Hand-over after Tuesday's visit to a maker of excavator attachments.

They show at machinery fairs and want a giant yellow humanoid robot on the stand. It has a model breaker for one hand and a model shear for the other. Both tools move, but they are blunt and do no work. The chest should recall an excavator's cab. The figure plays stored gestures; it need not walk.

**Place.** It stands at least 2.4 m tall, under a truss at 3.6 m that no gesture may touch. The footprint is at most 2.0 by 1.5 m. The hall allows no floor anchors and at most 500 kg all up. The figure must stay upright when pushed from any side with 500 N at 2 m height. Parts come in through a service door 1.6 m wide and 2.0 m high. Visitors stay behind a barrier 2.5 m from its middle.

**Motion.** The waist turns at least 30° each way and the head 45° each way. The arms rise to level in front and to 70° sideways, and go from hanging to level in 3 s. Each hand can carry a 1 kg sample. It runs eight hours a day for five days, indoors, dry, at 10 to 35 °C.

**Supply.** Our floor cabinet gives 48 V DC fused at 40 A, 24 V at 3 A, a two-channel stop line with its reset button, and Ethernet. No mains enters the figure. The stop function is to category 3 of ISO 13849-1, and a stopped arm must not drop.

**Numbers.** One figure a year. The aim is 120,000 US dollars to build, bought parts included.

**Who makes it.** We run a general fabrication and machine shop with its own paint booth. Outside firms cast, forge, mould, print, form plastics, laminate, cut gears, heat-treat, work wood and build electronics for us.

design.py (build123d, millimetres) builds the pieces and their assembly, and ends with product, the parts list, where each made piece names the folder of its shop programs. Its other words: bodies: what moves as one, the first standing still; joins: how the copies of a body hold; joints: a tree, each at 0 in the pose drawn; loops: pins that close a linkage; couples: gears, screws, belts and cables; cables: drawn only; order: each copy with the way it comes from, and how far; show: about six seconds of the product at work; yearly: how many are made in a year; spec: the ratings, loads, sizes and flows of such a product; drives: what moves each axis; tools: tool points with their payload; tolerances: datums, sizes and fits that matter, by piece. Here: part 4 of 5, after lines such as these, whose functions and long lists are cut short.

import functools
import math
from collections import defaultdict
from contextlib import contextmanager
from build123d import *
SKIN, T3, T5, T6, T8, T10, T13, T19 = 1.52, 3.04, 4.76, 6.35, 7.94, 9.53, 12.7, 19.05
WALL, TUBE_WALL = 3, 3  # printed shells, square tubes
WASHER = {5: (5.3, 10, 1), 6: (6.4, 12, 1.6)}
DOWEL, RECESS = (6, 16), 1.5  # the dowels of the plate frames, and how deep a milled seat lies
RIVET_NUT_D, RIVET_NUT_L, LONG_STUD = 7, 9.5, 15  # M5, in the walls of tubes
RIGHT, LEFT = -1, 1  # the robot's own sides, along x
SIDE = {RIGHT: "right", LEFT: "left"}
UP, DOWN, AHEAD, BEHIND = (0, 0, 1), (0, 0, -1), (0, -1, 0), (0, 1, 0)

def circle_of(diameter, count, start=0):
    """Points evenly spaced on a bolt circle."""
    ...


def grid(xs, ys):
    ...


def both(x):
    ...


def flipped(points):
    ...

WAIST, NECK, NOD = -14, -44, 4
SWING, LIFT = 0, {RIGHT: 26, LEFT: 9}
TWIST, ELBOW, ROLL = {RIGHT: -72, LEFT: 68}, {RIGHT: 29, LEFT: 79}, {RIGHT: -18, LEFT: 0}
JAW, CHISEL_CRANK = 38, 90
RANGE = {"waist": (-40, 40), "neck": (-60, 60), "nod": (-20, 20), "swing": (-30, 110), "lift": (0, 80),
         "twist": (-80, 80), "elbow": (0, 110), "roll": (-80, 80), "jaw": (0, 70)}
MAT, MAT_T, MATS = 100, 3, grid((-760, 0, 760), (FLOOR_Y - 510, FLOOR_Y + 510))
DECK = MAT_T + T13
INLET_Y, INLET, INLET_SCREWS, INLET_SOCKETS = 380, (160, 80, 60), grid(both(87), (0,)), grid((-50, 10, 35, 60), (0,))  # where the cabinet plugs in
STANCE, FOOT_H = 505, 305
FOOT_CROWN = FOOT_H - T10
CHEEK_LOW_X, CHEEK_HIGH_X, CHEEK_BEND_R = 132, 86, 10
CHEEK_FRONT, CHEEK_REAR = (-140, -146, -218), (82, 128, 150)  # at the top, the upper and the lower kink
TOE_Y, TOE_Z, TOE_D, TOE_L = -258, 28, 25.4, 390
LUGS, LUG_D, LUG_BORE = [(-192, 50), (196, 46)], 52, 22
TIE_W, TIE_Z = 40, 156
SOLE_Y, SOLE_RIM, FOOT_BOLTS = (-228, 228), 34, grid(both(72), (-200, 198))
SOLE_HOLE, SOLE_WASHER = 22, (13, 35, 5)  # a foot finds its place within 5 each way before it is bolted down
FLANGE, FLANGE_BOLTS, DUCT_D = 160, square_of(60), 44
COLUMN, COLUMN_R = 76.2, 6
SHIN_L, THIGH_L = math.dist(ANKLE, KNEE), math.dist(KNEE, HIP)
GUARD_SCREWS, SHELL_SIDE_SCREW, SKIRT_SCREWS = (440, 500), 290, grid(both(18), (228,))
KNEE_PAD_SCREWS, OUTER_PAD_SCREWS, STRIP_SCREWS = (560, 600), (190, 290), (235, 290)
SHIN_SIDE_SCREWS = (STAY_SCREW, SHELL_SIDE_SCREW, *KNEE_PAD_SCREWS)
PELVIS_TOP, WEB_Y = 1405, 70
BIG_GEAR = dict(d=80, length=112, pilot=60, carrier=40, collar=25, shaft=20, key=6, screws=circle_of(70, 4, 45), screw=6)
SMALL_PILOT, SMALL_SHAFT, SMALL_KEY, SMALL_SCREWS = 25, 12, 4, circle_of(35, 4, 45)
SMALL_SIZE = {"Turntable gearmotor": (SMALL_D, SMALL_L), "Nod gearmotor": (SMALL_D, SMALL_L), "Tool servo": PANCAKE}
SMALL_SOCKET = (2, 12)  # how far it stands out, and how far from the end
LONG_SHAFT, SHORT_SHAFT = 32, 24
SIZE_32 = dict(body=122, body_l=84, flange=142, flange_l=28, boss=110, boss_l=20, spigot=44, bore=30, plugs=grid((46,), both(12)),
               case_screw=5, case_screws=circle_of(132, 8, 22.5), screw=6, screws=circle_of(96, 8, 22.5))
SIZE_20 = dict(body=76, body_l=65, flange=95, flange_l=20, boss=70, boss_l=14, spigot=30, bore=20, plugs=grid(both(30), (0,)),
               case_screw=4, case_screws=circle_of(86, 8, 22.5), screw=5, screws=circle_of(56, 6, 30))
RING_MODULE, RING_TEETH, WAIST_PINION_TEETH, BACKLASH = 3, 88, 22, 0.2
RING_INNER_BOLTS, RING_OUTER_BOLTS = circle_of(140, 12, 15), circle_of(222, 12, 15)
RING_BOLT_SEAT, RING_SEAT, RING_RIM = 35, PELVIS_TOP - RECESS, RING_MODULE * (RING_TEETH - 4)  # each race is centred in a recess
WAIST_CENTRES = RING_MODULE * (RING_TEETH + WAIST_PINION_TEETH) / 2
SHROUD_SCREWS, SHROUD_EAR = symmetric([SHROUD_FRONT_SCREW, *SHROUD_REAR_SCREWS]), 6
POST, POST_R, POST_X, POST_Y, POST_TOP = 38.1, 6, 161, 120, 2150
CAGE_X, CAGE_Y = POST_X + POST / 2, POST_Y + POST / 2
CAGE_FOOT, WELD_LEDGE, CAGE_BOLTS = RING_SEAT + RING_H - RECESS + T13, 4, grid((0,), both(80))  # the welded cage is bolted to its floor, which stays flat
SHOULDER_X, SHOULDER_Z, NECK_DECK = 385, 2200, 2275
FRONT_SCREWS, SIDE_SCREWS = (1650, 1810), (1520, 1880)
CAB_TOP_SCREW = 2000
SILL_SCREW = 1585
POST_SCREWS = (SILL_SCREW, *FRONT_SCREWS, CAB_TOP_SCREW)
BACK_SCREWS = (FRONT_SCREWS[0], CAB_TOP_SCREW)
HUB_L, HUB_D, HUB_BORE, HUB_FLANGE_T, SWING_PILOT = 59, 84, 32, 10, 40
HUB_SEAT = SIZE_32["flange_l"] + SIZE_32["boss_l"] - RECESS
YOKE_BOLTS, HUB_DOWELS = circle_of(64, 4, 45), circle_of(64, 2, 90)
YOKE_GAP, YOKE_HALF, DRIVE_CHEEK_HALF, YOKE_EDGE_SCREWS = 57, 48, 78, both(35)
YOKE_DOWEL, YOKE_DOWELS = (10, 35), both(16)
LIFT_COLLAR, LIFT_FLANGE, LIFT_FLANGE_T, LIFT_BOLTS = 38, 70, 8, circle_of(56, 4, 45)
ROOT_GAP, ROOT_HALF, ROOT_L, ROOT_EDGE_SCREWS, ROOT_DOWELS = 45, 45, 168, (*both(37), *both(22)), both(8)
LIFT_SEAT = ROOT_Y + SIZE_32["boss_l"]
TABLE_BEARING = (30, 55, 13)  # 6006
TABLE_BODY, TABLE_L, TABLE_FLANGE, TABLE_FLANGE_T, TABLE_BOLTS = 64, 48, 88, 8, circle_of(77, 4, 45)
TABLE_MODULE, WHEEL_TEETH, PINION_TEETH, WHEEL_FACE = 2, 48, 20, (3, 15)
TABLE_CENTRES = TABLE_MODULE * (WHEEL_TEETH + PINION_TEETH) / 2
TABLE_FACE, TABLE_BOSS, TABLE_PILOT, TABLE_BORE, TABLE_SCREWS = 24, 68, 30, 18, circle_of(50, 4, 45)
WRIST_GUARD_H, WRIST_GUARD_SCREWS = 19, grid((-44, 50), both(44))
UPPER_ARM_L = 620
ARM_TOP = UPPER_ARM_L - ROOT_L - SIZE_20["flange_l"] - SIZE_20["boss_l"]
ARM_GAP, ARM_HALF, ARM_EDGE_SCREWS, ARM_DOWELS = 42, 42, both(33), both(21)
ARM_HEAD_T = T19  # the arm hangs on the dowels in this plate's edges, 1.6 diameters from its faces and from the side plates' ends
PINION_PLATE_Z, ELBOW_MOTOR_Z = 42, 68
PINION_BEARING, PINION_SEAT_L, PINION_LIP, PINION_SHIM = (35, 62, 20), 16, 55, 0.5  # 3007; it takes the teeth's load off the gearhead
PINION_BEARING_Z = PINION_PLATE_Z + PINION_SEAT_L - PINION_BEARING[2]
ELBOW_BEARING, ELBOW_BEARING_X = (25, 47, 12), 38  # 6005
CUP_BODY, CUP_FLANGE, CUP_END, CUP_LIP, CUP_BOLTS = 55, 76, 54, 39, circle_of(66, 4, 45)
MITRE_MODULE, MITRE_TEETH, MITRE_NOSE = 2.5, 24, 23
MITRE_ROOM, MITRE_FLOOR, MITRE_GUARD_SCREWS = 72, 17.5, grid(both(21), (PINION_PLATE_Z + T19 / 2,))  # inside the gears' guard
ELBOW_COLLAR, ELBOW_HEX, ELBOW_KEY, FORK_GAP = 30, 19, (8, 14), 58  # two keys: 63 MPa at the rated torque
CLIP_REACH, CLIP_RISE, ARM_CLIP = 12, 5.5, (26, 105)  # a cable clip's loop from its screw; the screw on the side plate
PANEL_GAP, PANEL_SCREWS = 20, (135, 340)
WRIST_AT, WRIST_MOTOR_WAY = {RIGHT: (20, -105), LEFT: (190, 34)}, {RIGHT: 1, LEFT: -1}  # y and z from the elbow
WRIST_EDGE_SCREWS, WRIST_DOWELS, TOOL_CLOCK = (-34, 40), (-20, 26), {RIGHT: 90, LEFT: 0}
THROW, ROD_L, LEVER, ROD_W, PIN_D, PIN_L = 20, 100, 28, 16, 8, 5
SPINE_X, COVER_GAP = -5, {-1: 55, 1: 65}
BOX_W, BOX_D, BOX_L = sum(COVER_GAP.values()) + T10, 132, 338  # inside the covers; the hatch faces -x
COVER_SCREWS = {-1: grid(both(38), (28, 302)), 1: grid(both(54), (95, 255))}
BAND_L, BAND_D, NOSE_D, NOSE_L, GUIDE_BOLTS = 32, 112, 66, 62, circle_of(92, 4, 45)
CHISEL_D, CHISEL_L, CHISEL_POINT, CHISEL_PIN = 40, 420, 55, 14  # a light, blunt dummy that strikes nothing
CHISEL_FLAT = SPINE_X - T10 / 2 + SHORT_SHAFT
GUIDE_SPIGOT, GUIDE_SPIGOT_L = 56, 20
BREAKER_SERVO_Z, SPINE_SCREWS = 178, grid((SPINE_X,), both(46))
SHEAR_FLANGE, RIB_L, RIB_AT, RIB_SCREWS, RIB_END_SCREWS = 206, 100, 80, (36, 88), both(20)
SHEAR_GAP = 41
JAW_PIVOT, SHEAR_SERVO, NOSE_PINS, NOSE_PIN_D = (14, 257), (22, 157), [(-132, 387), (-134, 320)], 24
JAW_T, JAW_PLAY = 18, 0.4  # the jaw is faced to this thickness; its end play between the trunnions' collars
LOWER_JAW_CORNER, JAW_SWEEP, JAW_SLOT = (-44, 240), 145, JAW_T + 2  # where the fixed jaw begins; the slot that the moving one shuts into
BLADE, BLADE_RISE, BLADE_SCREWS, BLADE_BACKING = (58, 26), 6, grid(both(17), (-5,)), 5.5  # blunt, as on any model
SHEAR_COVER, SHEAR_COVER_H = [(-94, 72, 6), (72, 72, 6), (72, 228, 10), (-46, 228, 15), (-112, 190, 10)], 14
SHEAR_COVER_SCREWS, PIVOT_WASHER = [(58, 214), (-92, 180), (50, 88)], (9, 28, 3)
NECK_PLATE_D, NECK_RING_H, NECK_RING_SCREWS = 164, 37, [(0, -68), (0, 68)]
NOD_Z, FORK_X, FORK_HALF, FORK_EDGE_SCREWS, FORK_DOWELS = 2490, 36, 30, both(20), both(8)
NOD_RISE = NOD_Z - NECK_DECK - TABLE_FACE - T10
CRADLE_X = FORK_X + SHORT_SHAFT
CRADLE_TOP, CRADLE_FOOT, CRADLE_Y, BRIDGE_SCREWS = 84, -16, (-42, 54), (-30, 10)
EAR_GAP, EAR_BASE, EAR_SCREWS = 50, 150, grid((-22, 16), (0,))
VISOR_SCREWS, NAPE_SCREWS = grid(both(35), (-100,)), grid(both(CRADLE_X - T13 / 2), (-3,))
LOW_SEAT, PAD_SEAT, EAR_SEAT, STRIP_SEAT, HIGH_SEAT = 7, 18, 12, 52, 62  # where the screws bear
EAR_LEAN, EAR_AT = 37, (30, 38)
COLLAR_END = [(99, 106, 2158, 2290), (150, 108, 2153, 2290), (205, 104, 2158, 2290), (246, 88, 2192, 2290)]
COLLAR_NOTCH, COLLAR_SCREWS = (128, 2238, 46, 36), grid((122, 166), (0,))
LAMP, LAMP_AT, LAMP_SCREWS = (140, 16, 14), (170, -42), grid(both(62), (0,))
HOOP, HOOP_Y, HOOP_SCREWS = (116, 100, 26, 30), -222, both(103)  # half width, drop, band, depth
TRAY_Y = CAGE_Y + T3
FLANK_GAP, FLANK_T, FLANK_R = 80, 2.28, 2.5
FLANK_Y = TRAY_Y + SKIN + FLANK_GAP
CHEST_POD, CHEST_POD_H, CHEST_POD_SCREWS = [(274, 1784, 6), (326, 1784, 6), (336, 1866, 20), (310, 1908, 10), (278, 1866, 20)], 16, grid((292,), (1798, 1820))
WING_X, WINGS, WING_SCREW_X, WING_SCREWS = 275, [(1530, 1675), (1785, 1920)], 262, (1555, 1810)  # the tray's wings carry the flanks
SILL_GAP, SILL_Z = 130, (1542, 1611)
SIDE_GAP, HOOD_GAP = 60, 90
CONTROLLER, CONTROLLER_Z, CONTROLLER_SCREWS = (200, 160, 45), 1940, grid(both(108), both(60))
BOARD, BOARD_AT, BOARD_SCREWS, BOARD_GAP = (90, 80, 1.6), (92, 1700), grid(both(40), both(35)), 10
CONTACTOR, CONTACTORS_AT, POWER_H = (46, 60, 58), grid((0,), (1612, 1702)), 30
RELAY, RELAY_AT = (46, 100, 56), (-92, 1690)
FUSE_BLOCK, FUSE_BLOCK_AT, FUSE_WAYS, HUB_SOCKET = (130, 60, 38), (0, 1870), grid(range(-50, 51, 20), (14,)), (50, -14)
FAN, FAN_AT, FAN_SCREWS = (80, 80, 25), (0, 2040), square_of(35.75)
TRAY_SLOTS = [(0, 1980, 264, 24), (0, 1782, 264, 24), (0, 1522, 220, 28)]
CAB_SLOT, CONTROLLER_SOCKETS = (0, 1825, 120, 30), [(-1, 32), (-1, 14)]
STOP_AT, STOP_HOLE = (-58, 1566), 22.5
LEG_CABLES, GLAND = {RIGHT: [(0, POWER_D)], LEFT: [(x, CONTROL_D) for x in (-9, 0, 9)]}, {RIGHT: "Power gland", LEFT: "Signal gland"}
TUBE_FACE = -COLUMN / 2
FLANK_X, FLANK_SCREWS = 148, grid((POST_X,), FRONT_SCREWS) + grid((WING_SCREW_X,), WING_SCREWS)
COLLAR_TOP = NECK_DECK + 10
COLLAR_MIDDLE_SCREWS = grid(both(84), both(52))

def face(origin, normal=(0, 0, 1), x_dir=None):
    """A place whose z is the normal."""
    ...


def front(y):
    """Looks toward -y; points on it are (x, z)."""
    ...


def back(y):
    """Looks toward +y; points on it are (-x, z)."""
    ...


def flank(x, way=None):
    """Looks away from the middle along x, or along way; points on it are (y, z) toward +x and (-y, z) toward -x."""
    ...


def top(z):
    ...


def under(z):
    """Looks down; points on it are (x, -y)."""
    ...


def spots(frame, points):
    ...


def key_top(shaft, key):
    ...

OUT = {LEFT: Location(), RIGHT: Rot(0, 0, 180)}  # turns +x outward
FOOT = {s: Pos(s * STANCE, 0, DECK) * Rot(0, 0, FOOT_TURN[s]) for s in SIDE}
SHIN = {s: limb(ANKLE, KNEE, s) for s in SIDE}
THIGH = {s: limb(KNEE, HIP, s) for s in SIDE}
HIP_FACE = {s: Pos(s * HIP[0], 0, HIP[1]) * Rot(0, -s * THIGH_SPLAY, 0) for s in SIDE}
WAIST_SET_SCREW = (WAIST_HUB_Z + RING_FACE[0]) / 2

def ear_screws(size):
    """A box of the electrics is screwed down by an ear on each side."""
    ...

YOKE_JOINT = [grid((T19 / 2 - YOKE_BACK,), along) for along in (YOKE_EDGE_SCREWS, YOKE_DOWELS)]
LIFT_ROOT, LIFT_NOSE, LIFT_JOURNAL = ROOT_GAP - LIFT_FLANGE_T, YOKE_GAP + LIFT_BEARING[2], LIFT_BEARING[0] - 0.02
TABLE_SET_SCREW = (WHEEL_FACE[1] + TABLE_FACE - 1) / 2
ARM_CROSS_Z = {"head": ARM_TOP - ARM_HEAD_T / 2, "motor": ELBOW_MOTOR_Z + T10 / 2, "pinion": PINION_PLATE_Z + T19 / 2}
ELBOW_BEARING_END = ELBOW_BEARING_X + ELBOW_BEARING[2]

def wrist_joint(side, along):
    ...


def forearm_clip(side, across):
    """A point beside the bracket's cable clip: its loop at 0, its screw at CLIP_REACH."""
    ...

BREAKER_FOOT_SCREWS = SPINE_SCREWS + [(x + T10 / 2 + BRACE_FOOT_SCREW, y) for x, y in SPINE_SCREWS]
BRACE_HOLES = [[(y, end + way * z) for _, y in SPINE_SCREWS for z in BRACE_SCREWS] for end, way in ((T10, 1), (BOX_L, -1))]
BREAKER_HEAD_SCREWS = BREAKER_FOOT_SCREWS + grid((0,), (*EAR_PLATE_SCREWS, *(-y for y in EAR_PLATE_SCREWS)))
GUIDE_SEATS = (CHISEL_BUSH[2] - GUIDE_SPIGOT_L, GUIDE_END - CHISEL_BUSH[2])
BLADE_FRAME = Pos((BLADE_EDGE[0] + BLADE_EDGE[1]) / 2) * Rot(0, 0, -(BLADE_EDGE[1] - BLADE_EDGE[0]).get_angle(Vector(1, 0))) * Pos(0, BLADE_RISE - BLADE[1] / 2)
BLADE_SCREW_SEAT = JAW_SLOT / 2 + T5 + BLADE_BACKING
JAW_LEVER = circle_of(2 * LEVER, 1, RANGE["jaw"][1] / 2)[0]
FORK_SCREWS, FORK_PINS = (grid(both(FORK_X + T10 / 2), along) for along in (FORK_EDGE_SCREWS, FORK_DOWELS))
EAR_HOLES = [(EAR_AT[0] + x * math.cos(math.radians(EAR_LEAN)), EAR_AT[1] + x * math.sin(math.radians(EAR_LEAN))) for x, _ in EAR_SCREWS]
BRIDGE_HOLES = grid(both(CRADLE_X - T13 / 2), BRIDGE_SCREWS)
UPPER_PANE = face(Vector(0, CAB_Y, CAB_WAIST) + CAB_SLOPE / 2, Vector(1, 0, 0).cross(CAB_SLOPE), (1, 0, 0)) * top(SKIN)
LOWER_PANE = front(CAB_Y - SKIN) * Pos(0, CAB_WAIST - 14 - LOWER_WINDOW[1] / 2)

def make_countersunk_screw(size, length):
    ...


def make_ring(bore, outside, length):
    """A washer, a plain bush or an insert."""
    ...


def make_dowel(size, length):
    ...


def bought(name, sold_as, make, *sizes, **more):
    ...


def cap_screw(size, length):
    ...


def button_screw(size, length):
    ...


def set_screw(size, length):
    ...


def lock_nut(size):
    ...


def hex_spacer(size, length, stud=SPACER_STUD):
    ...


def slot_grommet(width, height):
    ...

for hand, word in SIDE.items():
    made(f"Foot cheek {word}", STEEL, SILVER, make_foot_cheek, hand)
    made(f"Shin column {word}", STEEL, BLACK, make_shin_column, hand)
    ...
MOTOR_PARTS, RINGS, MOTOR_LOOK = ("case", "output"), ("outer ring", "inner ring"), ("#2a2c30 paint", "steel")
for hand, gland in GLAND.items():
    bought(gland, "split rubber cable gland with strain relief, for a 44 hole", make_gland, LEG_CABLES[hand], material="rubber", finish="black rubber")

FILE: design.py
# ================================================================ where each copy goes, in the order of assembly
# Screws that have no lock nut are set with medium threadlocker, but for those in prints and inserts.
# The controller keeps each axis in its range and, by a model of the links' outlines, each arm with its wrist and tool 10 or more off chest, head, pelvis, legs and the other arm.
# All gears within reach have guards; the tools are open, as the figure runs behind a barrier.
# It travels in four parts: each arm comes off its hub with four screws, and the cage off its floor with four; the cables unplug at both ends. Lifting eyes screw into neck deck and floor plate.
PLACES, BODIES, JOINS, JOINTS, COUPLES, LOOPS, DRIVES = defaultdict(list), {"base": []}, [], [], [], [], []
OPEN_STEPS, BUS_NODES = [[]], {}
# Each doweled frame is screwed up bare with its bores in line, reamed H7 through both pieces of each joint, tagged as a set, and taken apart for coating
REAMED_TOGETHER = {"Wrist plate": ("Breaker bracket", "Shear bracket"),
                   "Arm side plate": ("Arm head plate", "Elbow motor plate", "Pinion plate"),
                   "Twist plate": ("Root plate", "Root drive plate"),
                   "Yoke back": ("Yoke cheek", "Yoke drive cheek", "Swing hub"),
                   "Neck plate": ("Neck fork", "Neck drive fork")}


def point(frame, *at):
    return [round(v, 3) for v in (frame * Pos(*at or (0, 0, 0))).position]


def heading(frame, way=UP):
    return [round(v, 6) for v in (frame * Pos(way)).position - frame.position]


def place(piece, body, frame):
    PLACES[piece].append(frame)
    BODIES.setdefault(body, []).append(name := f"{piece}-{len(PLACES[piece])}")
    return name


def step(names, way, travel):
    OPEN_STEPS[-1].append({"put": names, "from": way, "travel": travel})


def put(piece, body, frame, way=UP, travel=60):
    """One copy, which comes from that way of its own frame."""
    name = place(piece, body, frame)
    step([name], heading(frame, way), travel)
    return name


def fit(piece, body, frame, points=((0, 0),), travel=None, then=None):
    """Screws or spacers at points of a face; then is their further way out of a closed frame."""
    names = [place(piece, body, at) for at in spots(frame, points)]
    travel = travel or (LONG_STUD + 1 if piece.startswith("Spacer") else int(piece.rpartition("x")[2]) + 1)
    if then:
        OPEN_STEPS[-1].append({"put": names, "path": [heading(frame, (0, 0, travel)), then]})
    else:
        step(names, heading(frame), travel)
    return names


def put_unit(unit, words, bodies, frame, way=UP, travel=60, turn=0):
    names = [place(f"{unit} {word}", body, frame * Rot(0, 0, angle)) for word, body, angle in zip(words, bodies, (0, turn))]
    step(names, heading(frame, way), travel)
    return names


@contextmanager
def aside(name, way, travel):
    """What is put inside is built on the bench, and comes as one."""
    OPEN_STEPS.append([])
    yield
    steps = OPEN_STEPS.pop()
    OPEN_STEPS[-1].append({"group": name, "steps": steps})
    step(["@" + name], way, travel)


def join(how, copy, *others):
    JOINS.extend([copy, other, how] for other in others)


def hinge(name, on, moves, frame, axis=UP, limits=None, pose=0):
    JOINTS.append({"name": name, "type": "hinge", "on": on, "moves": moves, "at": point(frame), "axis": heading(frame, axis),
                   **({"range": [v - pose for v in limits]} if limits else {})})


def drive(joint, motor, rated, peak, speed, brake=False):
    DRIVES.append({"joint": joint, "by": motor, "rated": rated, "peak": peak, "speed": speed, "brake": brake})


def meshing(wheel_turn, wheel_teeth, pinion_teeth):
    """The turn of a pinion on the wheel's +x side."""
    return 180 + 180 / pinion_teeth - wheel_turn * wheel_teeth / pinion_teeth


def covered(piece, body, frame, mount, points, gap, travel=80, screw=10):
    """A sheet on spacers that stand at points of a face."""
    fit(hex_spacer(5, gap), body, mount, points)
    name = place(piece, body, frame)
    step([name], heading(mount), travel)
    fit(button_screw(5, screw), body, mount * top(gap + SKIN), points)
    return name


def washed(body, frame, points, size, length, travel):
    """Cap screws on washers, down the counterbores of a print."""
    washer = bought(f"Washer M{size}", f"ISO7089 M{size}", make_ring, *WASHER[size])
    for at in points:
        put(washer, body, frame * Pos(*at), travel=travel)
        fit(cap_screw(size, length), body, frame * top(WASHER[size][2]), [at], travel)


def padded(piece, body, frame, points, bearing, length, size=5):
    """A printed pad, screwed through its bosses."""
    put(piece, body, frame, travel=40)
    washed(body, frame * top(bearing), points, size, length, length + 40)


def doweled(host, body, frame, points, dowel=DOWEL):
    """Dowels, driven in flush with a face."""
    size, length = dowel
    piece = bought(f"Dowel {size}x{length}", f"ISO2338 {size}x{length}", make_dowel, size, length)
    names = [place(piece, body, at) for at in spots(frame * top(-length), points)]
    step(names, heading(frame), length + 2)
    join("press", host, *names)


def clipped(body, frame, x, screw, loop):
    """A cable clip on a plate's face at x; its screw and its loop are at (y, z)."""
    at = frame * face((x, *screw), (x, 0, 0), (0, loop[0] - screw[0], loop[1] - screw[1]))
    put("Cable clip", body, at, travel=15)
    fit(button_screw(5, 8), body, at * top(2))


def rivet_nuts(tube, body, frame, points):
    join("crimp", tube, *fit("Rivet nut", body, frame, points, 12))


def nuts(size, body, frame, points):
    """Nylon-insert nuts behind a tray, whose face is z = 0 of the frame."""
    fit(lock_nut(size), body, frame * under(-T3), [(x, -y) for x, y in points], 12)


def small_motor(unit, on, moves, frame, turn, plate):
    across, length = SMALL_SIZE[unit]
    motor = put_unit(unit, MOTOR_PARTS, (on, moves), frame, DOWN, 35, turn)
    BUS_NODES[moves.rpartition(" ")[0]] = on, frame * top(SMALL_SOCKET[1] - length), across / 2 + SMALL_SOCKET[0]
    fit(button_screw(4, 16 if plate > T6 else 12), on, frame * top(plate), SMALL_SCREWS)
    return motor


def turntable(joint, on, moves, frame, turn, limits, speed):
    """Built onto its plate, whose face is z = 0 of the frame. Gives the frame of the face that it turns."""
    housing = put("Turntable housing", on, frame, DOWN, 15)
    fit(cap_screw(5, 16), on, frame * under(-T10 - TABLE_FLANGE_T), TABLE_BOLTS, 50, heading(frame, (-250, 0, 0)))
    join("press", housing, put_unit("Turntable bearing", RINGS, (on, moves), frame * top(-TABLE_BEARING[2]), UP, 15)[0])
    put("Spindle sleeve", moves, frame, DOWN, 38)
    join("press", housing, put_unit("Turntable bearing", RINGS, (on, moves), frame * top(-TABLE_L), DOWN, 15)[0])
    pinion_body, pinion_turn, shaft = f"{joint} pinion", meshing(turn, WHEEL_TEETH, PINION_TEETH), frame * Pos(TABLE_CENTRES, 0)
    motor = small_motor("Turntable gearmotor", on, pinion_body, shaft * top(-T10), pinion_turn, T10)
    pinion = put("Turntable pinion", pinion_body, shaft * Rot(0, 0, pinion_turn), travel=25)
    fit(set_screw(4, 6), pinion_body, shaft * Rot(0, 0, pinion_turn) * flank(-SMALL_SHAFT / 2 - 6), [(0, TABLE_SET_SCREW)])
    turning = frame * Rot(0, 0, turn)
    spindle = put("Turntable spindle", moves, turning, travel=65)
    put("Spindle locknut", moves, turning * under(-TABLE_L), travel=12)
    hinge(joint, on, moves, frame, UP, limits, turn)
    hinge(pinion_body, on, pinion_body, shaft)
    COUPLES.append({"follows": pinion_body, "drive": joint, "ratio": -WHEEL_TEETH / PINION_TEETH, "between": [pinion, spindle]})
    drive(joint, motor, 20, 36, speed)
    return turning * top(TABLE_FACE)


def bearing_angle(a, b):
    return math.degrees(math.atan2(b[1] - a[1], b[0] - a[0]))


def crank_angle(pin, side):
    """Where a crank at the origin stands when its rod reaches the pin."""
    reach = math.hypot(*pin)
    return bearing_angle((0, 0), pin) + side * math.degrees(math.acos((THROW ** 2 + reach ** 2 - ROD_L ** 2) / (2 * THROW * reach)))


def crank_drive(name, unit, on, frame, plate, angle):
    """A small motor and its crank; the frame is the crank's outer face, on the shaft."""
    body, turned_to = f"{name} crank", frame * Rot(0, 0, angle)
    motor = small_motor(unit, on, body, frame * top(-SHORT_SHAFT), angle, plate)
    put("Crank", body, turned_to * top(-T10), travel=12)
    fit(set_screw(4, 6), body, turned_to * flank(-SMALL_SHAFT / 2 - 6), [(0, -T10 / 2)])
    hinge(body, on, body, frame)
    return motor


def rod_place(frame, angle, pin):
    elbow = circle_of(2 * THROW, 1, angle)[0]
    return frame * Pos(*elbow, (PIN_L - T5) / 2) * Rot(0, 0, bearing_angle(elbow, pin))


def pinned(name, moved, frame, angle, pin):
    """Pins a rod to its crank, which closes the loop."""
    elbow = frame * Pos(*circle_of(2 * THROW, 1, angle)[0])
    put("Rod pin", f"{name} crank", elbow, travel=16)
    hinge(f"{name} rod", f"{name} crank", f"{name} rod", elbow)
    LOOPS.append({"between": [f"{name} rod", moved], "at": point(frame, *pin, 0), "axis": heading(frame)})


def link(name, moved, frame, angle, pin):
    """The rod from that crank to a pin on the moved body."""
    put("Link rod", f"{name} rod", rod_place(frame, angle, pin), travel=10)
    put("Rod pin", moved, frame * Pos(*pin), travel=16)
    pinned(name, moved, frame, angle, pin)


def lengthwise(x):
    """A leg tube's side face, for a pad that runs up it."""
    return face((x, 0, 0), (x, 0, 0), UP)


# ---------------------------------------------------------------- plate, feet, legs, pelvis; all seams are TIG welded before paint
# Each leg is tacked up between its own foot and the pelvis, with the deck set level, and welded there; the feet are bolted down last, shimmed where they rock.
floor = put("Floor plate", "base", top(MAT_T))
mats = [place("Rubber mat", "base", at) for at in spots(top(0), MATS)]
OPEN_STEPS[-1].insert(0, {"put": mats})
join("glue", floor, *mats)
foot_tops = {}
for s, word in SIDE.items():
    foot, shin, thigh = FOOT[s], SHIN[s], THIGH[s]
    with aside(f"{word} leg and foot", UP, 60):
        with aside(f"{word} foot", UP, 60):
            sole = put("Sole", "base", foot)
            cheeks = []
            for hand in SIDE:
                with aside(f"{word} foot's {SIDE[hand]} cheek", UP, 60):
                    cheeks.append(put(f"Foot cheek {SIDE[hand]}", "base", foot))
                    join("weld", cheeks[-1], *(put("Foot lug", "base", foot * flank(hand * CHEEK_LOW_X, -hand) * Pos(-hand * y, z), travel=25) for y, z in LUGS))
            join("weld", sole, *cheeks)
            join("weld", put("Toe bar", "base", foot * Pos(0, TOE_Y, TOE_Z) * Rot(0, 90, 0), AHEAD), *cheeks)
            join("weld", put("Foot tie", "base", foot * Pos(0, CHEEK_FRONT[1] + TIE_W / 2 + 2, TIE_Z), AHEAD), *cheeks)
            join("weld", put("Foot brow", "base", foot * front(CHEEK_FRONT[0] + 4 + T8) * Pos(0, FOOT_CROWN)), *cheeks)
            foot_top = put("Foot top", "base", foot * top(FOOT_CROWN))
            join("weld", foot_top, *cheeks)
        with aside(f"{word} leg", UP, 60):
            ankle = put("Tapped flange", "base", foot * top(FOOT_H))
            shin_column = put(f"Shin column {word}", "base", shin)
            knee = put("Knee plate", "base", shin * top(SHIN_L - T10))
            thigh_column = put(f"Thigh column {word}", "base", thigh)
            join("weld", shin_column, ankle, knee, put("Calf plate", "base", shin * flank(-T3 / 2, 1), (1, 0, 0)))
            gusset = put("Thigh gusset", "base", thigh * Pos(0, TUBE_FACE - T3 / 2) * OUT[s] * front(T3 / 2), (0, 0, s))
            join("weld", thigh_column, knee, gusset, put("Hip flange", "base", HIP_FACE[s] * top(-T13)))
            rivet_nuts(shin_column, "base", shin * front(TUBE_FACE), [*grid((0,), GUARD_SCREWS), *SKIRT_SCREWS])
            for way in both(1):
                rivet_nuts(shin_column, "base", shin * flank(way * COLUMN / 2), grid((0,), SHIN_SIDE_SCREWS))
                rivet_nuts(thigh_column, "base", thigh * flank(way * COLUMN / 2), grid((0,), OUTER_PAD_SCREWS if way == s else STRIP_SCREWS))
        fit(cap_screw(12, 25), "base", foot * under(FOOT_CROWN), FLANGE_BOLTS)
    foot_tops[s] = foot_top
with aside("pelvis", UP, 60):
    deck = put("Pelvis deck", "base", top(PELVIS_TOP - T13))
    webs = [put("Pelvis web", "base", frame, (0, -1, 0)) for frame in (front(-WEB_Y), back(WEB_Y))]
    join("weld", deck, *webs)
    for s in SIDE:
        join("weld", put("Tapped flange", "base", HIP_FACE[s], DOWN), *webs)
for s in SIDE:
    fit(cap_screw(12, 25), "base", HIP_FACE[s] * under(-T13), FLANGE_BOLTS)
for foot in FOOT.values():
    for points, way in ((FOOT_BOLTS[:2], -300), (FOOT_BOLTS[2:], 300)):
        for piece, z in (("Sole washer", T6), ("Foot bolt", T6 + SOLE_WASHER[2])):
            fit(piece, "base", foot * top(z), points, 70, heading(foot, (0, way, 0)))
for s, foot_top in foot_tops.items():
    join("press", foot_top, put(GLAND[s], "base", FOOT[s] * top(FOOT_CROWN), DOWN, 16))
put("Inlet box", "base", Pos(0, INLET_Y, DECK))
fit(cap_screw(5, 12), "base", Pos(0, INLET_Y, DECK + 2), INLET_SCREWS)

# ---------------------------------------------------------------- waist
TORSO = Rot(0, 0, WAIST)
waist_shaft, waist_turn = Pos(0, WAIST_CENTRES, PELVIS_TOP) * Rot(0, 0, 90), meshing(WAIST - 90, RING_TEETH, WAIST_PINION_TEETH)
waist_motor = put_unit("Waist servo", MOTOR_PARTS, ("base", "waist pinion"), waist_shaft * top(-T13), DOWN, 65, waist_turn)
fit(cap_screw(6, 25), "base", waist_shaft, BIG_GEAR["screws"])
pinion_at = waist_shaft * top(-RECESS) * Rot(0, 0, waist_turn)
waist_pinion = put("Waist pinion", "waist pinion", pinion_at)
fit(set_screw(6, 8), "waist pinion", pinion_at * flank(key_top(BIG_GEAR["shaft"], BIG_GEAR["key"]) + 8), [(0, WAIST_SET_SCREW)])
ring_gear, _ = put_unit("Slewing", RINGS, ("torso", "base"), TORSO * top(RING_SEAT), turn=-WAIST)
fit(cap_screw(10, 45), "base", top(RING_SEAT + RING_BOLT_SEAT), RING_INNER_BOLTS)
hinge("waist", "base", "torso", top(PELVIS_TOP), UP, RANGE["waist"], WAIST)
hinge("waist pinion", "base", "waist pinion", waist_shaft)
COUPLES.append({"follows": "waist pinion", "drive": "waist", "ratio": -RING_TEETH / WAIST_PINION_TEETH, "between": [waist_pinion, ring_gear]})
drive("waist", waist_motor, 150, 400, 30, True)
put("Ring guard", "base", top(PELVIS_TOP), AHEAD, 150)
for s, word in SIDE.items():
    put(f"Pinion guard {word}", "base", top(PELVIS_TOP), (s, 0, 0), 150)
washed("base", top(PELVIS_TOP + SHROUD_EAR), SHROUD_SCREWS, 5, 16, 60)

# ---------------------------------------------------------------- cage and shoulder swing drives
SWING_FRAME = {s: TORSO * OUT[s] * flank(CAGE_X + T10) * Pos(0, SHOULDER_Z) for s in SIDE}
NECK_TABLE = TORSO * top(NECK_DECK) * Rot(0, 0, 90)
put("Cage floor", "torso", TORSO * top(CAGE_FOOT) * Rot(0, 180, 0), DOWN)
fit(cap_screw(10, 30), "torso", TORSO * top(CAGE_FOOT), RING_OUTER_BOLTS)
with aside("cage", UP, 60):
    shoulder_plates, corners = [], []
    for s in SIDE:
        cage_foot = put("Cage foot", "torso", TORSO * Pos(s * POST_X, 0, CAGE_FOOT))
        posts = [put(f"Cage post {SIDE[hand]}", "torso", TORSO * OUT[s] * OUT[hand] * Pos(hand * POST_X, -POST_Y)) for hand in SIDE]
        shoulder_plates.append(put("Shoulder plate", "torso", SWING_FRAME[s] * top(-T10)))
        for copy in (cage_foot, shoulder_plates[-1]):
            join("weld", copy, *posts)
        corners += [(post, hand, TORSO * OUT[s] * OUT[hand], s == hand) for post, hand in zip(posts, SIDE)]
    join("weld", put("Neck deck", "torso", NECK_TABLE * top(-T10)), *shoulder_plates)
    for post, hand, frame, in_front in corners:
        rivet_nuts(post, "torso", frame * front(-CAGE_Y), grid((hand * POST_X,), POST_SCREWS if in_front else BACK_SCREWS))
        rivet_nuts(post, "torso", frame * flank(hand * CAGE_X), grid((-hand * POST_Y,), SIDE_SCREWS))
for s in SIDE:
    fit(cap_screw(10, 20), "torso", TORSO * Pos(s * POST_X, 0, CAGE_FOOT + T10), CAGE_BOLTS)

SWING_DRIVE, swing_motors, swing_hubs = {s: SWING_FRAME[s] * top(-RECESS) * Rot(0, 0, -90) for s in SIDE}, {}, {}
SWING_HUB_AT = {s: SWING_FRAME[s] * top(HUB_SEAT) * Rot(0, 0, -s * SWING) for s in SIDE}
for s, word in SIDE.items():
    swing_motors[s] = put_unit("Shoulder actuator", MOTOR_PARTS, ("torso", f"{word} yoke"), SWING_DRIVE[s], travel=130, turn=-s * SWING)
    fit(cap_screw(5, 35), "torso", SWING_DRIVE[s] * top(SIZE_32["flange_l"]), SIZE_32["case_screws"])
    swing_hubs[s] = put("Swing hub", f"{word} yoke", SWING_HUB_AT[s], travel=10)
    fit(cap_screw(6, 20), f"{word} yoke", SWING_HUB_AT[s] * top(HUB_FLANGE_T), SIZE_32["screws"])
    covered("Side cover", "torso", TORSO * OUT[s], TORSO * flank(s * CAGE_X), grid(both(POST_Y), SIDE_SCREWS[1:]), SIDE_GAP)
    fit(button_screw(5, 10), "torso", TORSO * flank(s * (CAGE_X + SKIN)), grid(both(POST_Y), SIDE_SCREWS[:1]))

# ---------------------------------------------------------------- the two tools
def breaker(tool):
    spine = tool * flank(SPINE_X - T10 / 2, 1)
    with aside("breaker frame", heading(tool), 30):
        put("Breaker head plate", "breaker", tool)
        put("Breaker spine", "breaker", spine, BEHIND)
        for end, points in zip((top(T10), under(BOX_L)), BRACE_HOLES):
            for x, y in SPINE_SCREWS:
                put("Breaker brace", "breaker", tool * end * Pos(x + T10 / 2, y) * front(T10 / 2), (1, 0, 0))
            fit(cap_screw(5, 20), "breaker", tool * flank(SPINE_X - T10 / 2), flipped(points))
        for way in both(1):
            put("Breaker ear", "breaker", tool * flank(-way * T13 / 2, way), BEHIND)
        fit("Countersunk screw M5x20", "breaker", tool * under(0), BREAKER_HEAD_SCREWS)
    fit(cap_screw(6, 25), "breaker", tool * top(T10), TABLE_SCREWS)
    shaft, throw = tool * flank(CHISEL_FLAT) * Pos(0, BREAKER_SERVO_Z), circle_of(2 * THROW, 1, 90 - CHISEL_CRANK)[0]
    pin = (0, throw[1] + math.sqrt(ROD_L ** 2 - throw[0] ** 2))
    motor = crank_drive("chisel", "Tool servo", "breaker", shaft, T10, 90 - CHISEL_CRANK)
    put("Breaker foot plate", "breaker", tool * top(BOX_L))
    fit(bought("Countersunk screw M5x25", "ISO10642 M5x25", make_countersunk_screw, 5, 25), "breaker", tool * top(BOX_L + T13), BREAKER_FOOT_SCREWS)
    guide_at = tool * top(BOX_L + T13)
    with aside("chisel guide", heading(tool), 30):
        guide = put("Chisel guide", "breaker", guide_at)
        join("press", guide, *(put("Chisel bush", "breaker", guide_at * top(z), way, 32) for z, way in ((-GUIDE_SPIGOT_L, DOWN), (GUIDE_SEATS[1], UP))))
    put("Breaker end plate", "breaker", guide_at * top(BAND_L), travel=70)
    fit(cap_screw(6, 50), "breaker", guide_at * top(BAND_L + T8), GUIDE_BOLTS)
    put("Chisel", "chisel", tool * top(BREAKER_SERVO_Z + pin[1]), travel=200)
    link("chisel", "chisel", shaft, 90 - CHISEL_CRANK, pin)
    JOINTS.append({"name": "chisel", "type": "slide", "on": "breaker", "moves": "chisel", "at": point(guide_at, 0, 0, BAND_L), "axis": heading(tool),
                   "range": [round(ROD_L - THROW - pin[1] + 0.5, 1), round(ROD_L + THROW - pin[1] - 0.5, 1)]})
    drive("chisel", motor, 150, 300, 140)
    for way, piece in ((-1, "Breaker front cover"), (1, "Breaker rear cover")):
        covered(piece, "breaker", tool * OUT[-way], tool * flank(SPINE_X + way * T10 / 2, way), COVER_SCREWS[way], COVER_GAP[way])
    return point(tool, 0, 0, BREAKER_SERVO_Z + pin[1] + CHISEL_L - CHISEL_PIN)


def shear(tool):
    with aside("shear frame", heading(tool), 30):
        put("Shear flange", "shear", tool)
        for x in both(RIB_AT):
            put("Shear rib", "shear", tool * flank(x - T10 / 2, 1), BEHIND)
        fit("Countersunk screw M5x20", "shear", tool * under(0), grid(both(RIB_AT), RIB_END_SCREWS))
    fit(cap_screw(6, 25), "shear", tool * top(T10), TABLE_SCREWS)
    pivot = tool * Pos(JAW_PIVOT[0], 0, JAW_PIVOT[1])
    jaw = pivot * Rot(0, JAW, 0) * front(JAW_T / 2)
    shaft = tool * back(SHORT_SHAFT - SHEAR_GAP - T5) * Pos(-SHEAR_SERVO[0], SHEAR_SERVO[1])
    pin = tuple((shaft.inverse() * jaw * Pos(*JAW_LEVER)).position)[:2]
    angle, rib_screws = crank_angle(pin, 1), grid(both(RIB_AT), RIB_SCREWS)
    put("Shear drive cheek", "shear", tool * front(-SHEAR_GAP))
    fit(button_screw(5, 12), "shear", tool * front(-SHEAR_GAP - T5), rib_screws)
    motor = crank_drive("jaw", "Tool servo", "shear", shaft, T5, angle)
    put("Jaw trunnion", "shear", pivot * front(0), DOWN)
    with aside("jaw and rod", heading(tool, BEHIND), 40):
        put("Shear jaw", "jaw", jaw)
        put("Link rod", "jaw rod", rod_place(shaft, angle, pin), DOWN, 10)
        put("Pivot pin", "jaw", jaw * Pos(*JAW_LEVER, JAW_T), travel=26)
    pinned("jaw", "jaw", shaft, angle, pin)
    put("Jaw trunnion", "shear", pivot * back(0))
    with aside("lower jaw", heading(tool, (-1, 0, 0)), 120):
        put("Lower jaw", "shear", tool * front(0))
        blades = tool * front(0) * BLADE_FRAME
        for side in (blades, blades * Rot(0, 180, 0)):
            put("Shear blade", "shear", side * top(JAW_SLOT / 2), BEHIND, 30)
            fit(button_screw(4, 10), "shear", side * top(BLADE_SCREW_SEAT), BLADE_SCREWS)
    for at in NOSE_PINS:
        put("Shear nose pin", "shear", tool * front(0) * Pos(*at), DOWN, 90)
    fit(button_screw(5, 16), "shear", tool * front(-SHEAR_GAP - T5), NOSE_PINS)
    put("Shear cheek", "shear", tool * front(SHEAR_GAP + T5), DOWN)
    fit(button_screw(5, 12), "shear", tool * back(SHEAR_GAP + T5), rib_screws)
    fit(button_screw(5, 16), "shear", tool * back(SHEAR_GAP + T5), flipped(NOSE_PINS))
    for outside, fastener in ((back(SHEAR_GAP + T5), cap_screw(8, 110)), (front(-SHEAR_GAP - T5), lock_nut(8))):
        put("Pivot washer", "shear", pivot * outside, travel=15)
        put(fastener, "shear", pivot * outside * top(PIVOT_WASHER[2]), travel=115)
    for piece, outside, points in (("Shear cover", back(SHEAR_GAP + T5), flipped(SHEAR_COVER_SCREWS)), ("Shear drive cover", front(-SHEAR_GAP - T5), SHEAR_COVER_SCREWS)):
        put(piece, "shear", tool * outside)
        fit(button_screw(5, 20), "shear", tool * outside * top(SHEAR_COVER_H), points)
    hinge("jaw", "shear", "jaw", pivot, BEHIND, RANGE["jaw"], JAW)
    drive("jaw", motor, 3, 6, 90)
    return point(tool * front(0) * BLADE_FRAME)


# ---------------------------------------------------------------- arms
YOKE = {s: TORSO * Pos(s * SHOULDER_X, 0, SHOULDER_Z) * Rot(-SWING, 0, 0) for s in SIDE}
ROOT = {s: YOKE[s] * Rot(0, -s * LIFT[s], 0) for s in SIDE}
ARM = {s: ROOT[s] * top(-UPPER_ARM_L) * Rot(0, 0, s * TWIST[s]) for s in SIDE}
FOREARM = {s: ARM[s] * Rot(-ELBOW[s], 0, 0) for s in SIDE}
ELBOW_SERVO = {s: ARM[s] * under(ELBOW_MOTOR_Z + T10) for s in SIDE}
TWIST_DRIVE = {s: ROOT[s] * face((0, 0, -ROOT_L), DOWN, (s, 0, 0)) for s in SIDE}
WRIST_TABLE = {s: FOREARM[s] * face((0, *WRIST_AT[s]), DOWN, (0, WRIST_MOTOR_WAY[s], 0)) for s in SIDE}
LIFT_DRIVE = {s: YOKE[s] * face((0, LIFT_SEAT + SIZE_32["flange_l"], 0), AHEAD, (-s, 0, 0)) for s in SIDE}
TOOL_NAME, TOOL, TOOLS = {RIGHT: "breaker", LEFT: "shear"}, {}, []
for s, word in SIDE.items():
    yoke, shoulder, upper, forearm, pinion = (f"{word} {part}" for part in ("yoke", "shoulder", "upper arm", "forearm", "elbow pinion"))
    root, arm = ROOT[s] * OUT[s], ARM[s]
    with aside(f"{word} arm", heading(SWING_FRAME[s]), 160):
        # lift drive, root and twist drive
        cheeks = {way: YOKE[s] * face((0, way * YOKE_GAP, 0), (0, way, 0), (s, 0, 0)) for way in both(1)}
        put("Yoke drive cheek", yoke, cheeks[1])
        lift_motor = put_unit("Shoulder actuator", MOTOR_PARTS, (yoke, shoulder), LIFT_DRIVE[s], DOWN, 40, s * LIFT[s])
        fit(cap_screw(5, 40), yoke, LIFT_DRIVE[s] * under(0), SIZE_32["case_screws"])
        root_plates = {1: put("Root drive plate", shoulder, root * front(s * ROOT_GAP + (s > 0) * T10), (0, 0, s), 20)}
        fit(cap_screw(6, 20), shoulder, ROOT[s] * front(ROOT_GAP), SIZE_32["screws"])
        put("Twist plate", shoulder, TWIST_DRIVE[s] * top(-T10))
        for way in (1, -1):
            if way < 0:
                with aside(f"{word} front root", heading(ROOT[s], AHEAD), 60):
                    root_plates[way] = put("Root plate", shoulder, root * front(-s * ROOT_GAP + (s < 0) * T10))
                    put("Lift shaft", shoulder, ROOT[s] * front(0), DOWN, 40)
                    fit(button_screw(5, 16), shoulder, ROOT[s] * back(-LIFT_ROOT), LIFT_BOLTS)
            edge = (-s * way * (ROOT_GAP + T10 / 2),)
            doweled(root_plates[way], shoulder, TWIST_DRIVE[s], grid(ROOT_DOWELS, edge))
            fit(cap_screw(5, 20), shoulder, TWIST_DRIVE[s], grid(ROOT_EDGE_SCREWS, edge))
        twist_motor = put_unit("Twist actuator", MOTOR_PARTS, (shoulder, upper), TWIST_DRIVE[s], travel=100, turn=-s * TWIST[s])
        fit(cap_screw(4, 30), shoulder, TWIST_DRIVE[s] * top(SIZE_20["flange_l"]), SIZE_20["case_screws"])
        hinge(f"{word} twist", shoulder, upper, TWIST_DRIVE[s], (0, 0, -s), RANGE["twist"], TWIST[s])
        drive(f"{word} twist", twist_motor, 52, 105, 60, True)

        # upper arm and elbow
        cross_plates = {"head": put("Arm head plate", upper, arm * top(ARM_TOP - ARM_HEAD_T), DOWN)}
        fit(cap_screw(5, 30), upper, arm * under(ARM_TOP - ARM_HEAD_T), SIZE_20["screws"])
        elbow_servo, elbow_axis = ELBOW_SERVO[s], FOREARM[s] * flank(0, 1)
        mitre_turn = 180 / MITRE_TEETH - ELBOW[s]
        for way in both(1):
            side_face = arm * flank(way * ARM_GAP)
            put("Arm side plate", upper, side_face)
            if way < 0:
                doweled(cross_plates["head"], upper, side_face * top(T6), grid(ARM_DOWELS, (ARM_CROSS_Z["head"],)))
                fit(button_screw(5, 16), upper, side_face * top(T6), grid(ARM_EDGE_SCREWS, (ARM_CROSS_Z["head"],)))
                with aside(f"{word} elbow drive", heading(arm, (1, 0, 0)), 100):
                    cross_plates["motor"] = put("Elbow motor plate", upper, arm * top(ELBOW_MOTOR_Z))
                    elbow_motor = put_unit("Elbow servo", MOTOR_PARTS, (upper, pinion), elbow_servo, DOWN, 55, mitre_turn)
                    fit(cap_screw(6, 20), upper, elbow_servo * top(T10), BIG_GEAR["screws"])
                    with aside(f"{word} mitre pinion", heading(arm, DOWN), 45):
                        cross_plates["pinion"] = put("Pinion plate", upper, arm * top(PINION_PLATE_Z))
                        rings = put_unit("Pinion bearing", RINGS, (upper, pinion), arm * top(PINION_BEARING_Z), DOWN, 22)
                        put("Pinion shim", pinion, arm * top(PINION_BEARING_Z - PINION_SHIM), DOWN, 5)
                        mitre_pinion = put("Mitre pinion", pinion, arm * Rot(0, 0, -mitre_turn), DOWN, 30)
                        join("press", cross_plates["pinion"], rings[0])
                        join("press", mitre_pinion, rings[1])
            for name in ("motor", "pinion", "head")[:2 + (way > 0)]:
                doweled(cross_plates[name], upper, side_face * top(T6), grid(ARM_DOWELS, (ARM_CROSS_Z[name],)))
                fit(button_screw(5, 16), upper, side_face * top(T6), grid(ARM_EDGE_SCREWS, (ARM_CROSS_Z[name],)))
            if way < 0:
                with aside(f"{word} elbow shaft", heading(elbow_axis), 120):
                    elbow_shaft = put("Elbow shaft", forearm, elbow_axis)
                    for turn in OUT.values():
                        put("Elbow key", forearm, elbow_axis * turn, (1, 0, 0), 10)
                    mitre_wheel = put("Mitre wheel", forearm, elbow_axis, travel=50)
                    join("press", elbow_shaft, mitre_wheel)
        for way in (1, -1):
            cup_at = arm * flank(0, way)
            put_unit("Elbow bearing", RINGS, (upper, forearm), cup_at * top(ELBOW_BEARING_X), travel=32)
            put("Cup shim", upper, cup_at * top(ELBOW_BEARING_END), travel=20)
            put("Elbow cup", upper, cup_at, travel=32)
            fit(button_screw(4, 12), upper, cup_at * top(CUP_END), CUP_BOLTS)
            put("Elbow spacer", forearm, cup_at, travel=16)
        for piece, way, outside in (("Front mitre guard", AHEAD, front(-ARM_HALF - WALL)), ("Rear mitre guard", BEHIND, back(ARM_HALF + WALL))):
            put(piece, upper, arm, way)
            fit(button_screw(5, 12), upper, arm * outside, MITRE_GUARD_SCREWS)
        hinge(f"{word} elbow", upper, forearm, arm, (-1, 0, 0), RANGE["elbow"], ELBOW[s])
        hinge(pinion, upper, pinion, arm)
        COUPLES.append({"follows": pinion, "drive": f"{word} elbow", "ratio": 1, "between": [mitre_pinion, mitre_wheel]})
        drive(f"{word} elbow", elbow_motor, 50, 100, 60, True)

        # forearm and tool
        tool_body = TOOL_NAME[s]
        for way in both(1):
            put(f"{tool_body.title()} bracket", forearm, FOREARM[s] * flank(way * (FORK_GAP + T8 / 2) - T8 / 2, 1), (0, 0, way), 12)
            outside = FOREARM[s] * flank(way * (FORK_GAP + T8))
            put("Shaft washer", forearm, outside, travel=5)
            fit(button_screw(6, 12), forearm, outside * top(2))
            if way < 0:
                with aside(f"{word} wrist", heading(FOREARM[s], (0, 1, 0) if s == LEFT else DOWN), 120):
                    wrist_plate = put("Wrist plate", forearm, WRIST_TABLE[s] * top(-T10))
                    TOOL[s] = turntable(f"{word} roll", forearm, tool_body, WRIST_TABLE[s], ROLL[s], RANGE["roll"], 90) * Rot(0, 0, TOOL_CLOCK[s])
                    put("Wrist guard", forearm, WRIST_TABLE[s], travel=35)
                    fit(button_screw(4, 10), forearm, WRIST_TABLE[s] * top(WALL), WRIST_GUARD_SCREWS)
                    TOOLS.append({"at": (breaker if s == RIGHT else shear)(TOOL[s]), "on": "Chisel-1" if s == RIGHT else "Lower jaw-1", "payload_kg": 1})
            doweled(wrist_plate, forearm, outside, [(way * y, z) for y, z in wrist_joint(s, WRIST_DOWELS)])
            fit(button_screw(5, 20), forearm, outside, [(way * y, z) for y, z in wrist_joint(s, WRIST_EDGE_SCREWS)])
        upper_clip = (-ARM_CLIP[0], ARM_CLIP[1]), (CLIP_REACH - ARM_CLIP[0], ARM_CLIP[1])
        clipped(upper, arm, -s * (ARM_GAP + T6), *upper_clip)
        clipped(forearm, FOREARM[s], -s * (FORK_GAP + T8), forearm_clip(s, CLIP_REACH), forearm_clip(s, 0))

        for piece, way in ((f"Outer arm panel {word}", s), (f"Inner arm panel {word}", -s)):
            plate_face = ARM[s] * flank(way * (ARM_GAP + T6))
            fit(hex_spacer(5, PANEL_GAP, 6), upper, plate_face, grid((0,), PANEL_SCREWS))
            put(piece, upper, ARM[s], (way, 0, 0), 45)
            panel_face = plate_face * top(PANEL_GAP + SKIN)
            put("Panel boss", upper, panel_face * Pos(0, PANEL_SCREWS[0]), travel=10)
            fit(button_screw(5, 12), upper, panel_face * top(3), [(0, PANEL_SCREWS[0])])
            fit(button_screw(5, 10), upper, panel_face, [(0, PANEL_SCREWS[1])])

        # yoke
        yoke_back = put("Yoke back", yoke, SWING_HUB_AT[s] * top(HUB_L), DOWN)
        for way in (1, -1):
            if way < 0:
                with aside(f"{word} yoke's front cheek", heading(cheeks[way]), 40):
                    join("press", put("Yoke cheek", yoke, cheeks[way]), put_unit("Lift bearing", RINGS, (yoke, shoulder), cheeks[way], DOWN, 18)[0])
            doweled(yoke_back, yoke, cheeks[way] * top(T19), YOKE_JOINT[1], YOKE_DOWEL)
            fit(cap_screw(8, 35), yoke, cheeks[way] * top(T19), YOKE_JOINT[0])
    doweled(swing_hubs[s], yoke, SWING_HUB_AT[s] * top(HUB_L + T19), HUB_DOWELS, YOKE_DOWEL)
    fit(cap_screw(10, 40), yoke, SWING_HUB_AT[s] * top(HUB_L + T19), YOKE_BOLTS)
    hinge(f"{word} swing", "torso", yoke, YOKE[s], (-1, 0, 0), RANGE["swing"], SWING)
    drive(f"{word} swing", swing_motors[s], 210, 250, 45, True)  # the drivers of swing and lift are set to 250 of their 450, to spare the twist bearing
    hinge(f"{word} lift", yoke, shoulder, YOKE[s], (0, -s, 0), RANGE["lift"], LIFT[s])
    drive(f"{word} lift", lift_motor, 210, 250, 45, True)

# ---------------------------------------------------------------- neck, collar and head
neck = turntable("neck", "torso", "neck", NECK_TABLE, NECK, RANGE["neck"], 60) * Rot(0, 0, -90)
covered("Collar middle", "torso", TORSO, TORSO * top(NECK_DECK), COLLAR_MIDDLE_SCREWS, COLLAR_TOP - NECK_DECK, travel=160, screw=8)
for s, word in SIDE.items():
    with aside(f"{word} collar end", UP, 150):
        collar_end = put(f"Collar end {word}", "torso", TORSO)
        lamp_at = TORSO * Pos(*LAMP_AT, COLLAR_END[0][3])
        if s == LEFT:
            join("press", collar_end, *fit("Insert", "torso", lamp_at, LAMP_SCREWS, 10))
    washed("torso", TORSO * top(NECK_DECK + LOW_SEAT), [(s * x, y) for x, y in COLLAR_SCREWS], 5, 16, 30)
put("Collar lamp", "torso", lamp_at, travel=20)
fit(button_screw(5, 10), "torso", lamp_at * top(2), LAMP_SCREWS)
NOD_AXIS = neck * top(T10 + NOD_RISE)
HEAD = NOD_AXIS * Rot(NOD, 0, 0)
with aside("neck fork", UP, 30):
    put("Neck plate", "neck", neck)
    for piece, x in (("Neck drive fork", FORK_X), ("Neck fork", -FORK_X - T10)):
        doweled(put(piece, "neck", NOD_AXIS * flank(x, 1), BEHIND), "neck", neck * under(0), grid((x + T10 / 2,), FORK_DOWELS))
    fit(cap_screw(5, 20), "neck", neck * under(0), FORK_SCREWS)
fit(cap_screw(6, 25), "neck", neck * top(T10), TABLE_SCREWS)
put("Neck ring", "neck", neck * top(T10), travel=220)
fit(button_screw(5, 12), "neck", neck * top(T10 + 4), NECK_RING_SCREWS)
NOD_SHAFT = NOD_AXIS * flank(CRADLE_X) * Pos(0, -ROD_L)
nod_pin = tuple((NOD_SHAFT.inverse() * HEAD * Pos(CRADLE_X, -LEVER, 0)).position)[:2]
nod_motor = crank_drive("nod", "Nod gearmotor", "neck", NOD_SHAFT, T10, crank_angle(nod_pin, 1))
for way in both(1):
    inner_face = HEAD * flank(way * (CRADLE_X - T13))
    with aside(f"{SIDE[way]} cradle cheek", heading(inner_face), 30):
        join("press", put("Cradle cheek", "head", HEAD * flank(way * (CRADLE_X - T13 / 2) - T13 / 2, 1)), put("Nod bush", "head", inner_face, DOWN, 14))
    put("Pivot pin", "neck", HEAD * flank(way * (FORK_X + T10)), travel=26)
link("nod", "head", NOD_SHAFT, crank_angle(nod_pin, 1), nod_pin)
hinge("nod", "neck", "head", NOD_AXIS, (1, 0, 0), RANGE["nod"], NOD)
drive("nod", nod_motor, 12, 20, 45)
put("Cradle bridge", "head", HEAD * top(CRADLE_TOP))
fit(cap_screw(5, 16), "head", HEAD * top(CRADLE_TOP + T5), BRIDGE_HOLES)
with aside("visor", heading(HEAD, AHEAD), 160):
    halves = [put(f"Visor {word}", "head", HEAD, (s, 0, 0)) for s, word in SIDE.items()]
    join("glue", *halves)
    for half, insert in zip(halves, fit("Insert", "head", HEAD * top(CRADLE_TOP), VISOR_SCREWS, 10)):
        join("press", half, insert)
fit(button_screw(5, 12), "head", HEAD * top(CRADLE_TOP + T5), VISOR_SCREWS)
put("Nape guard", "head", HEAD, BEHIND, 100)
washed("head", HEAD * back(CRADLE_Y[1] + LOW_SEAT), NAPE_SCREWS, 5, 16, 80)
for s in SIDE:
    fit(hex_spacer(5, EAR_GAP), "head", HEAD * flank(s * CRADLE_X), [(s * y, z) for y, z in EAR_HOLES])
with aside("helmet", heading(HEAD), 160):  # four prints, pegged, bonded and filled before paint
    quarters = [put(f"Helmet nape {word}", "head", HEAD, (s, 0, 0)) for s, word in SIDE.items()]
    with aside("brow", heading(HEAD, AHEAD), 60):
        quarters += [put(f"Helmet brow {word}", "head", HEAD, (s, 0, 0)) for s, word in SIDE.items()]
    for a, b in ((0, 1), (0, 2), (1, 3), (2, 3)):
        join("glue", quarters[a], quarters[b])
for s, word in SIDE.items():
    pod = HEAD * face((s * EAR_BASE, *EAR_AT), (s, 0, 0), Vector(0, 1, 0).rotate(Axis.X, EAR_LEAN))
    padded(f"Ear pod {word}", "head", pod, EAR_SCREWS, EAR_SEAT, 60)

# ---------------------------------------------------------------- electrics
REAR_TRAY, FRONT_TRAY = TORSO * back(TRAY_Y), TORSO * front(-TRAY_Y)
with aside("rear tray", heading(REAR_TRAY), 60):
    tray = put("Rear tray", "torso", REAR_TRAY * top(-T3))
    join("press", tray, *(put(slot_grommet(*slot[2:]), "torso", REAR_TRAY * Pos(*slot[:2]), travel=10) for slot in TRAY_SLOTS))
    for piece, centres, points in (("Safety relay", [RELAY_AT], ear_screws(RELAY)), ("Contactor", CONTACTORS_AT, ear_screws(CONTACTOR)), ("Fuse block", [FUSE_BLOCK_AT], ear_screws(FUSE_BLOCK))):
        for at in spots(REAR_TRAY, centres):
            put(piece, "torso", at, travel=90)
            fit(cap_screw(4, 12), "torso", at * top(2), points)
            nuts(4, "torso", at, points)
    put("Fan", "torso", REAR_TRAY * Pos(*FAN_AT))
    fit(cap_screw(4, 35), "torso", REAR_TRAY * Pos(*FAN_AT, FAN[2]), FAN_SCREWS)
    nuts(4, "torso", REAR_TRAY * Pos(*FAN_AT), FAN_SCREWS)
    fit(hex_spacer(3, BOARD_GAP, 6), "torso", REAR_TRAY * Pos(*BOARD_AT), BOARD_SCREWS)
    put("Logic board", "torso", REAR_TRAY * Pos(*BOARD_AT, BOARD_GAP))
    fit(cap_screw(3, 8), "torso", REAR_TRAY * Pos(*BOARD_AT, BOARD_GAP + BOARD[2]), BOARD_SCREWS)
fit(hex_spacer(5, HOOD_GAP, LONG_STUD), "torso", REAR_TRAY, grid(both(POST_X), BACK_SCREWS))
with aside("hood", heading(REAR_TRAY), 120):
    put("Back hood", "torso", TORSO)
    put("Stop button", "torso", REAR_TRAY * Pos(*STOP_AT, HOOD_GAP + SKIN))
    put("Stop button nut", "torso", REAR_TRAY * Pos(*STOP_AT) * under(HOOD_GAP), travel=50)
fit(button_screw(5, 10), "torso", REAR_TRAY * top(HOOD_GAP + SKIN), grid(both(POST_X), BACK_SCREWS))
with aside("front tray", heading(FRONT_TRAY), 60):
    join("press", put("Front tray", "torso", FRONT_TRAY * top(-T3)), put(slot_grommet(*CAB_SLOT[2:]), "torso", FRONT_TRAY * Pos(*CAB_SLOT[:2]), travel=10))
    put("Controller", "torso", FRONT_TRAY * Pos(0, CONTROLLER_Z))
    fit(cap_screw(4, 12), "torso", FRONT_TRAY * Pos(0, CONTROLLER_Z, 2), CONTROLLER_SCREWS)
    nuts(4, "torso", FRONT_TRAY * Pos(0, CONTROLLER_Z), CONTROLLER_SCREWS)
    for at in grid(both(WING_SCREW_X), WING_SCREWS):
        put("Spacer shim", "torso", FRONT_TRAY * Pos(*at), travel=5)
        fit(hex_spacer(5, FLANK_GAP, LONG_STUD), "torso", FRONT_TRAY * top(SKIN), [at])
        nuts(5, "torso", FRONT_TRAY, [at])

# ---------------------------------------------------------------- armour
with aside("cab", heading(FRONT_TRAY), 150):
    join("glue", put("Cab", "torso", TORSO), put("Upper pane", "torso", TORSO * UPPER_PANE), put("Lower pane", "torso", TORSO * LOWER_PANE))  # on acrylic foam tape, which is left undrawn
fit(button_screw(5, 16), "torso", FRONT_TRAY * top(SKIN), grid(both(POST_X), (CAB_TOP_SCREW,)))
with aside("sill", heading(FRONT_TRAY), 100):
    hoop = TORSO * Pos(0, HOOP_Y, SILL_Z[0] - FLANK_T)
    join("press", put("Belly hoop", "torso", hoop), *fit("Insert", "torso", hoop, grid(HOOP_SCREWS, (0,)), 10))
    put("Cab sill", "torso", TORSO)
    fit(button_screw(5, 12), "torso", hoop * top(FLANK_T), grid(HOOP_SCREWS, (0,)))
fit(button_screw(5, 16), "torso", FRONT_TRAY * top(FLANK_T), grid(both(POST_X), (SILL_SCREW,)))
for s, word in SIDE.items():
    fit(hex_spacer(5, FLANK_GAP, LONG_STUD), "torso", FRONT_TRAY * top(SKIN), grid((s * POST_X,), FRONT_SCREWS))
    with aside(f"{word} chest flank", heading(TORSO, AHEAD), 120):
        pod, pod_screws = TORSO * front(-FLANK_Y - FLANK_T), [(s * x, z) for x, z in CHEST_POD_SCREWS]
        join("press", put(f"Chest pod {word}", "torso", pod), *fit("Insert", "torso", pod * Rot(0, 180, 0), flipped(pod_screws), 10))
        put(f"Chest flank {word}", "torso", TORSO, BEHIND)
        fit(button_screw(5, 10), "torso", pod * top(-FLANK_T) * Rot(0, 180, 0), flipped(pod_screws))
    fit(button_screw(5, 10), "torso", TORSO * front(-FLANK_Y - FLANK_T), [(s * x, z) for x, z in FLANK_SCREWS])
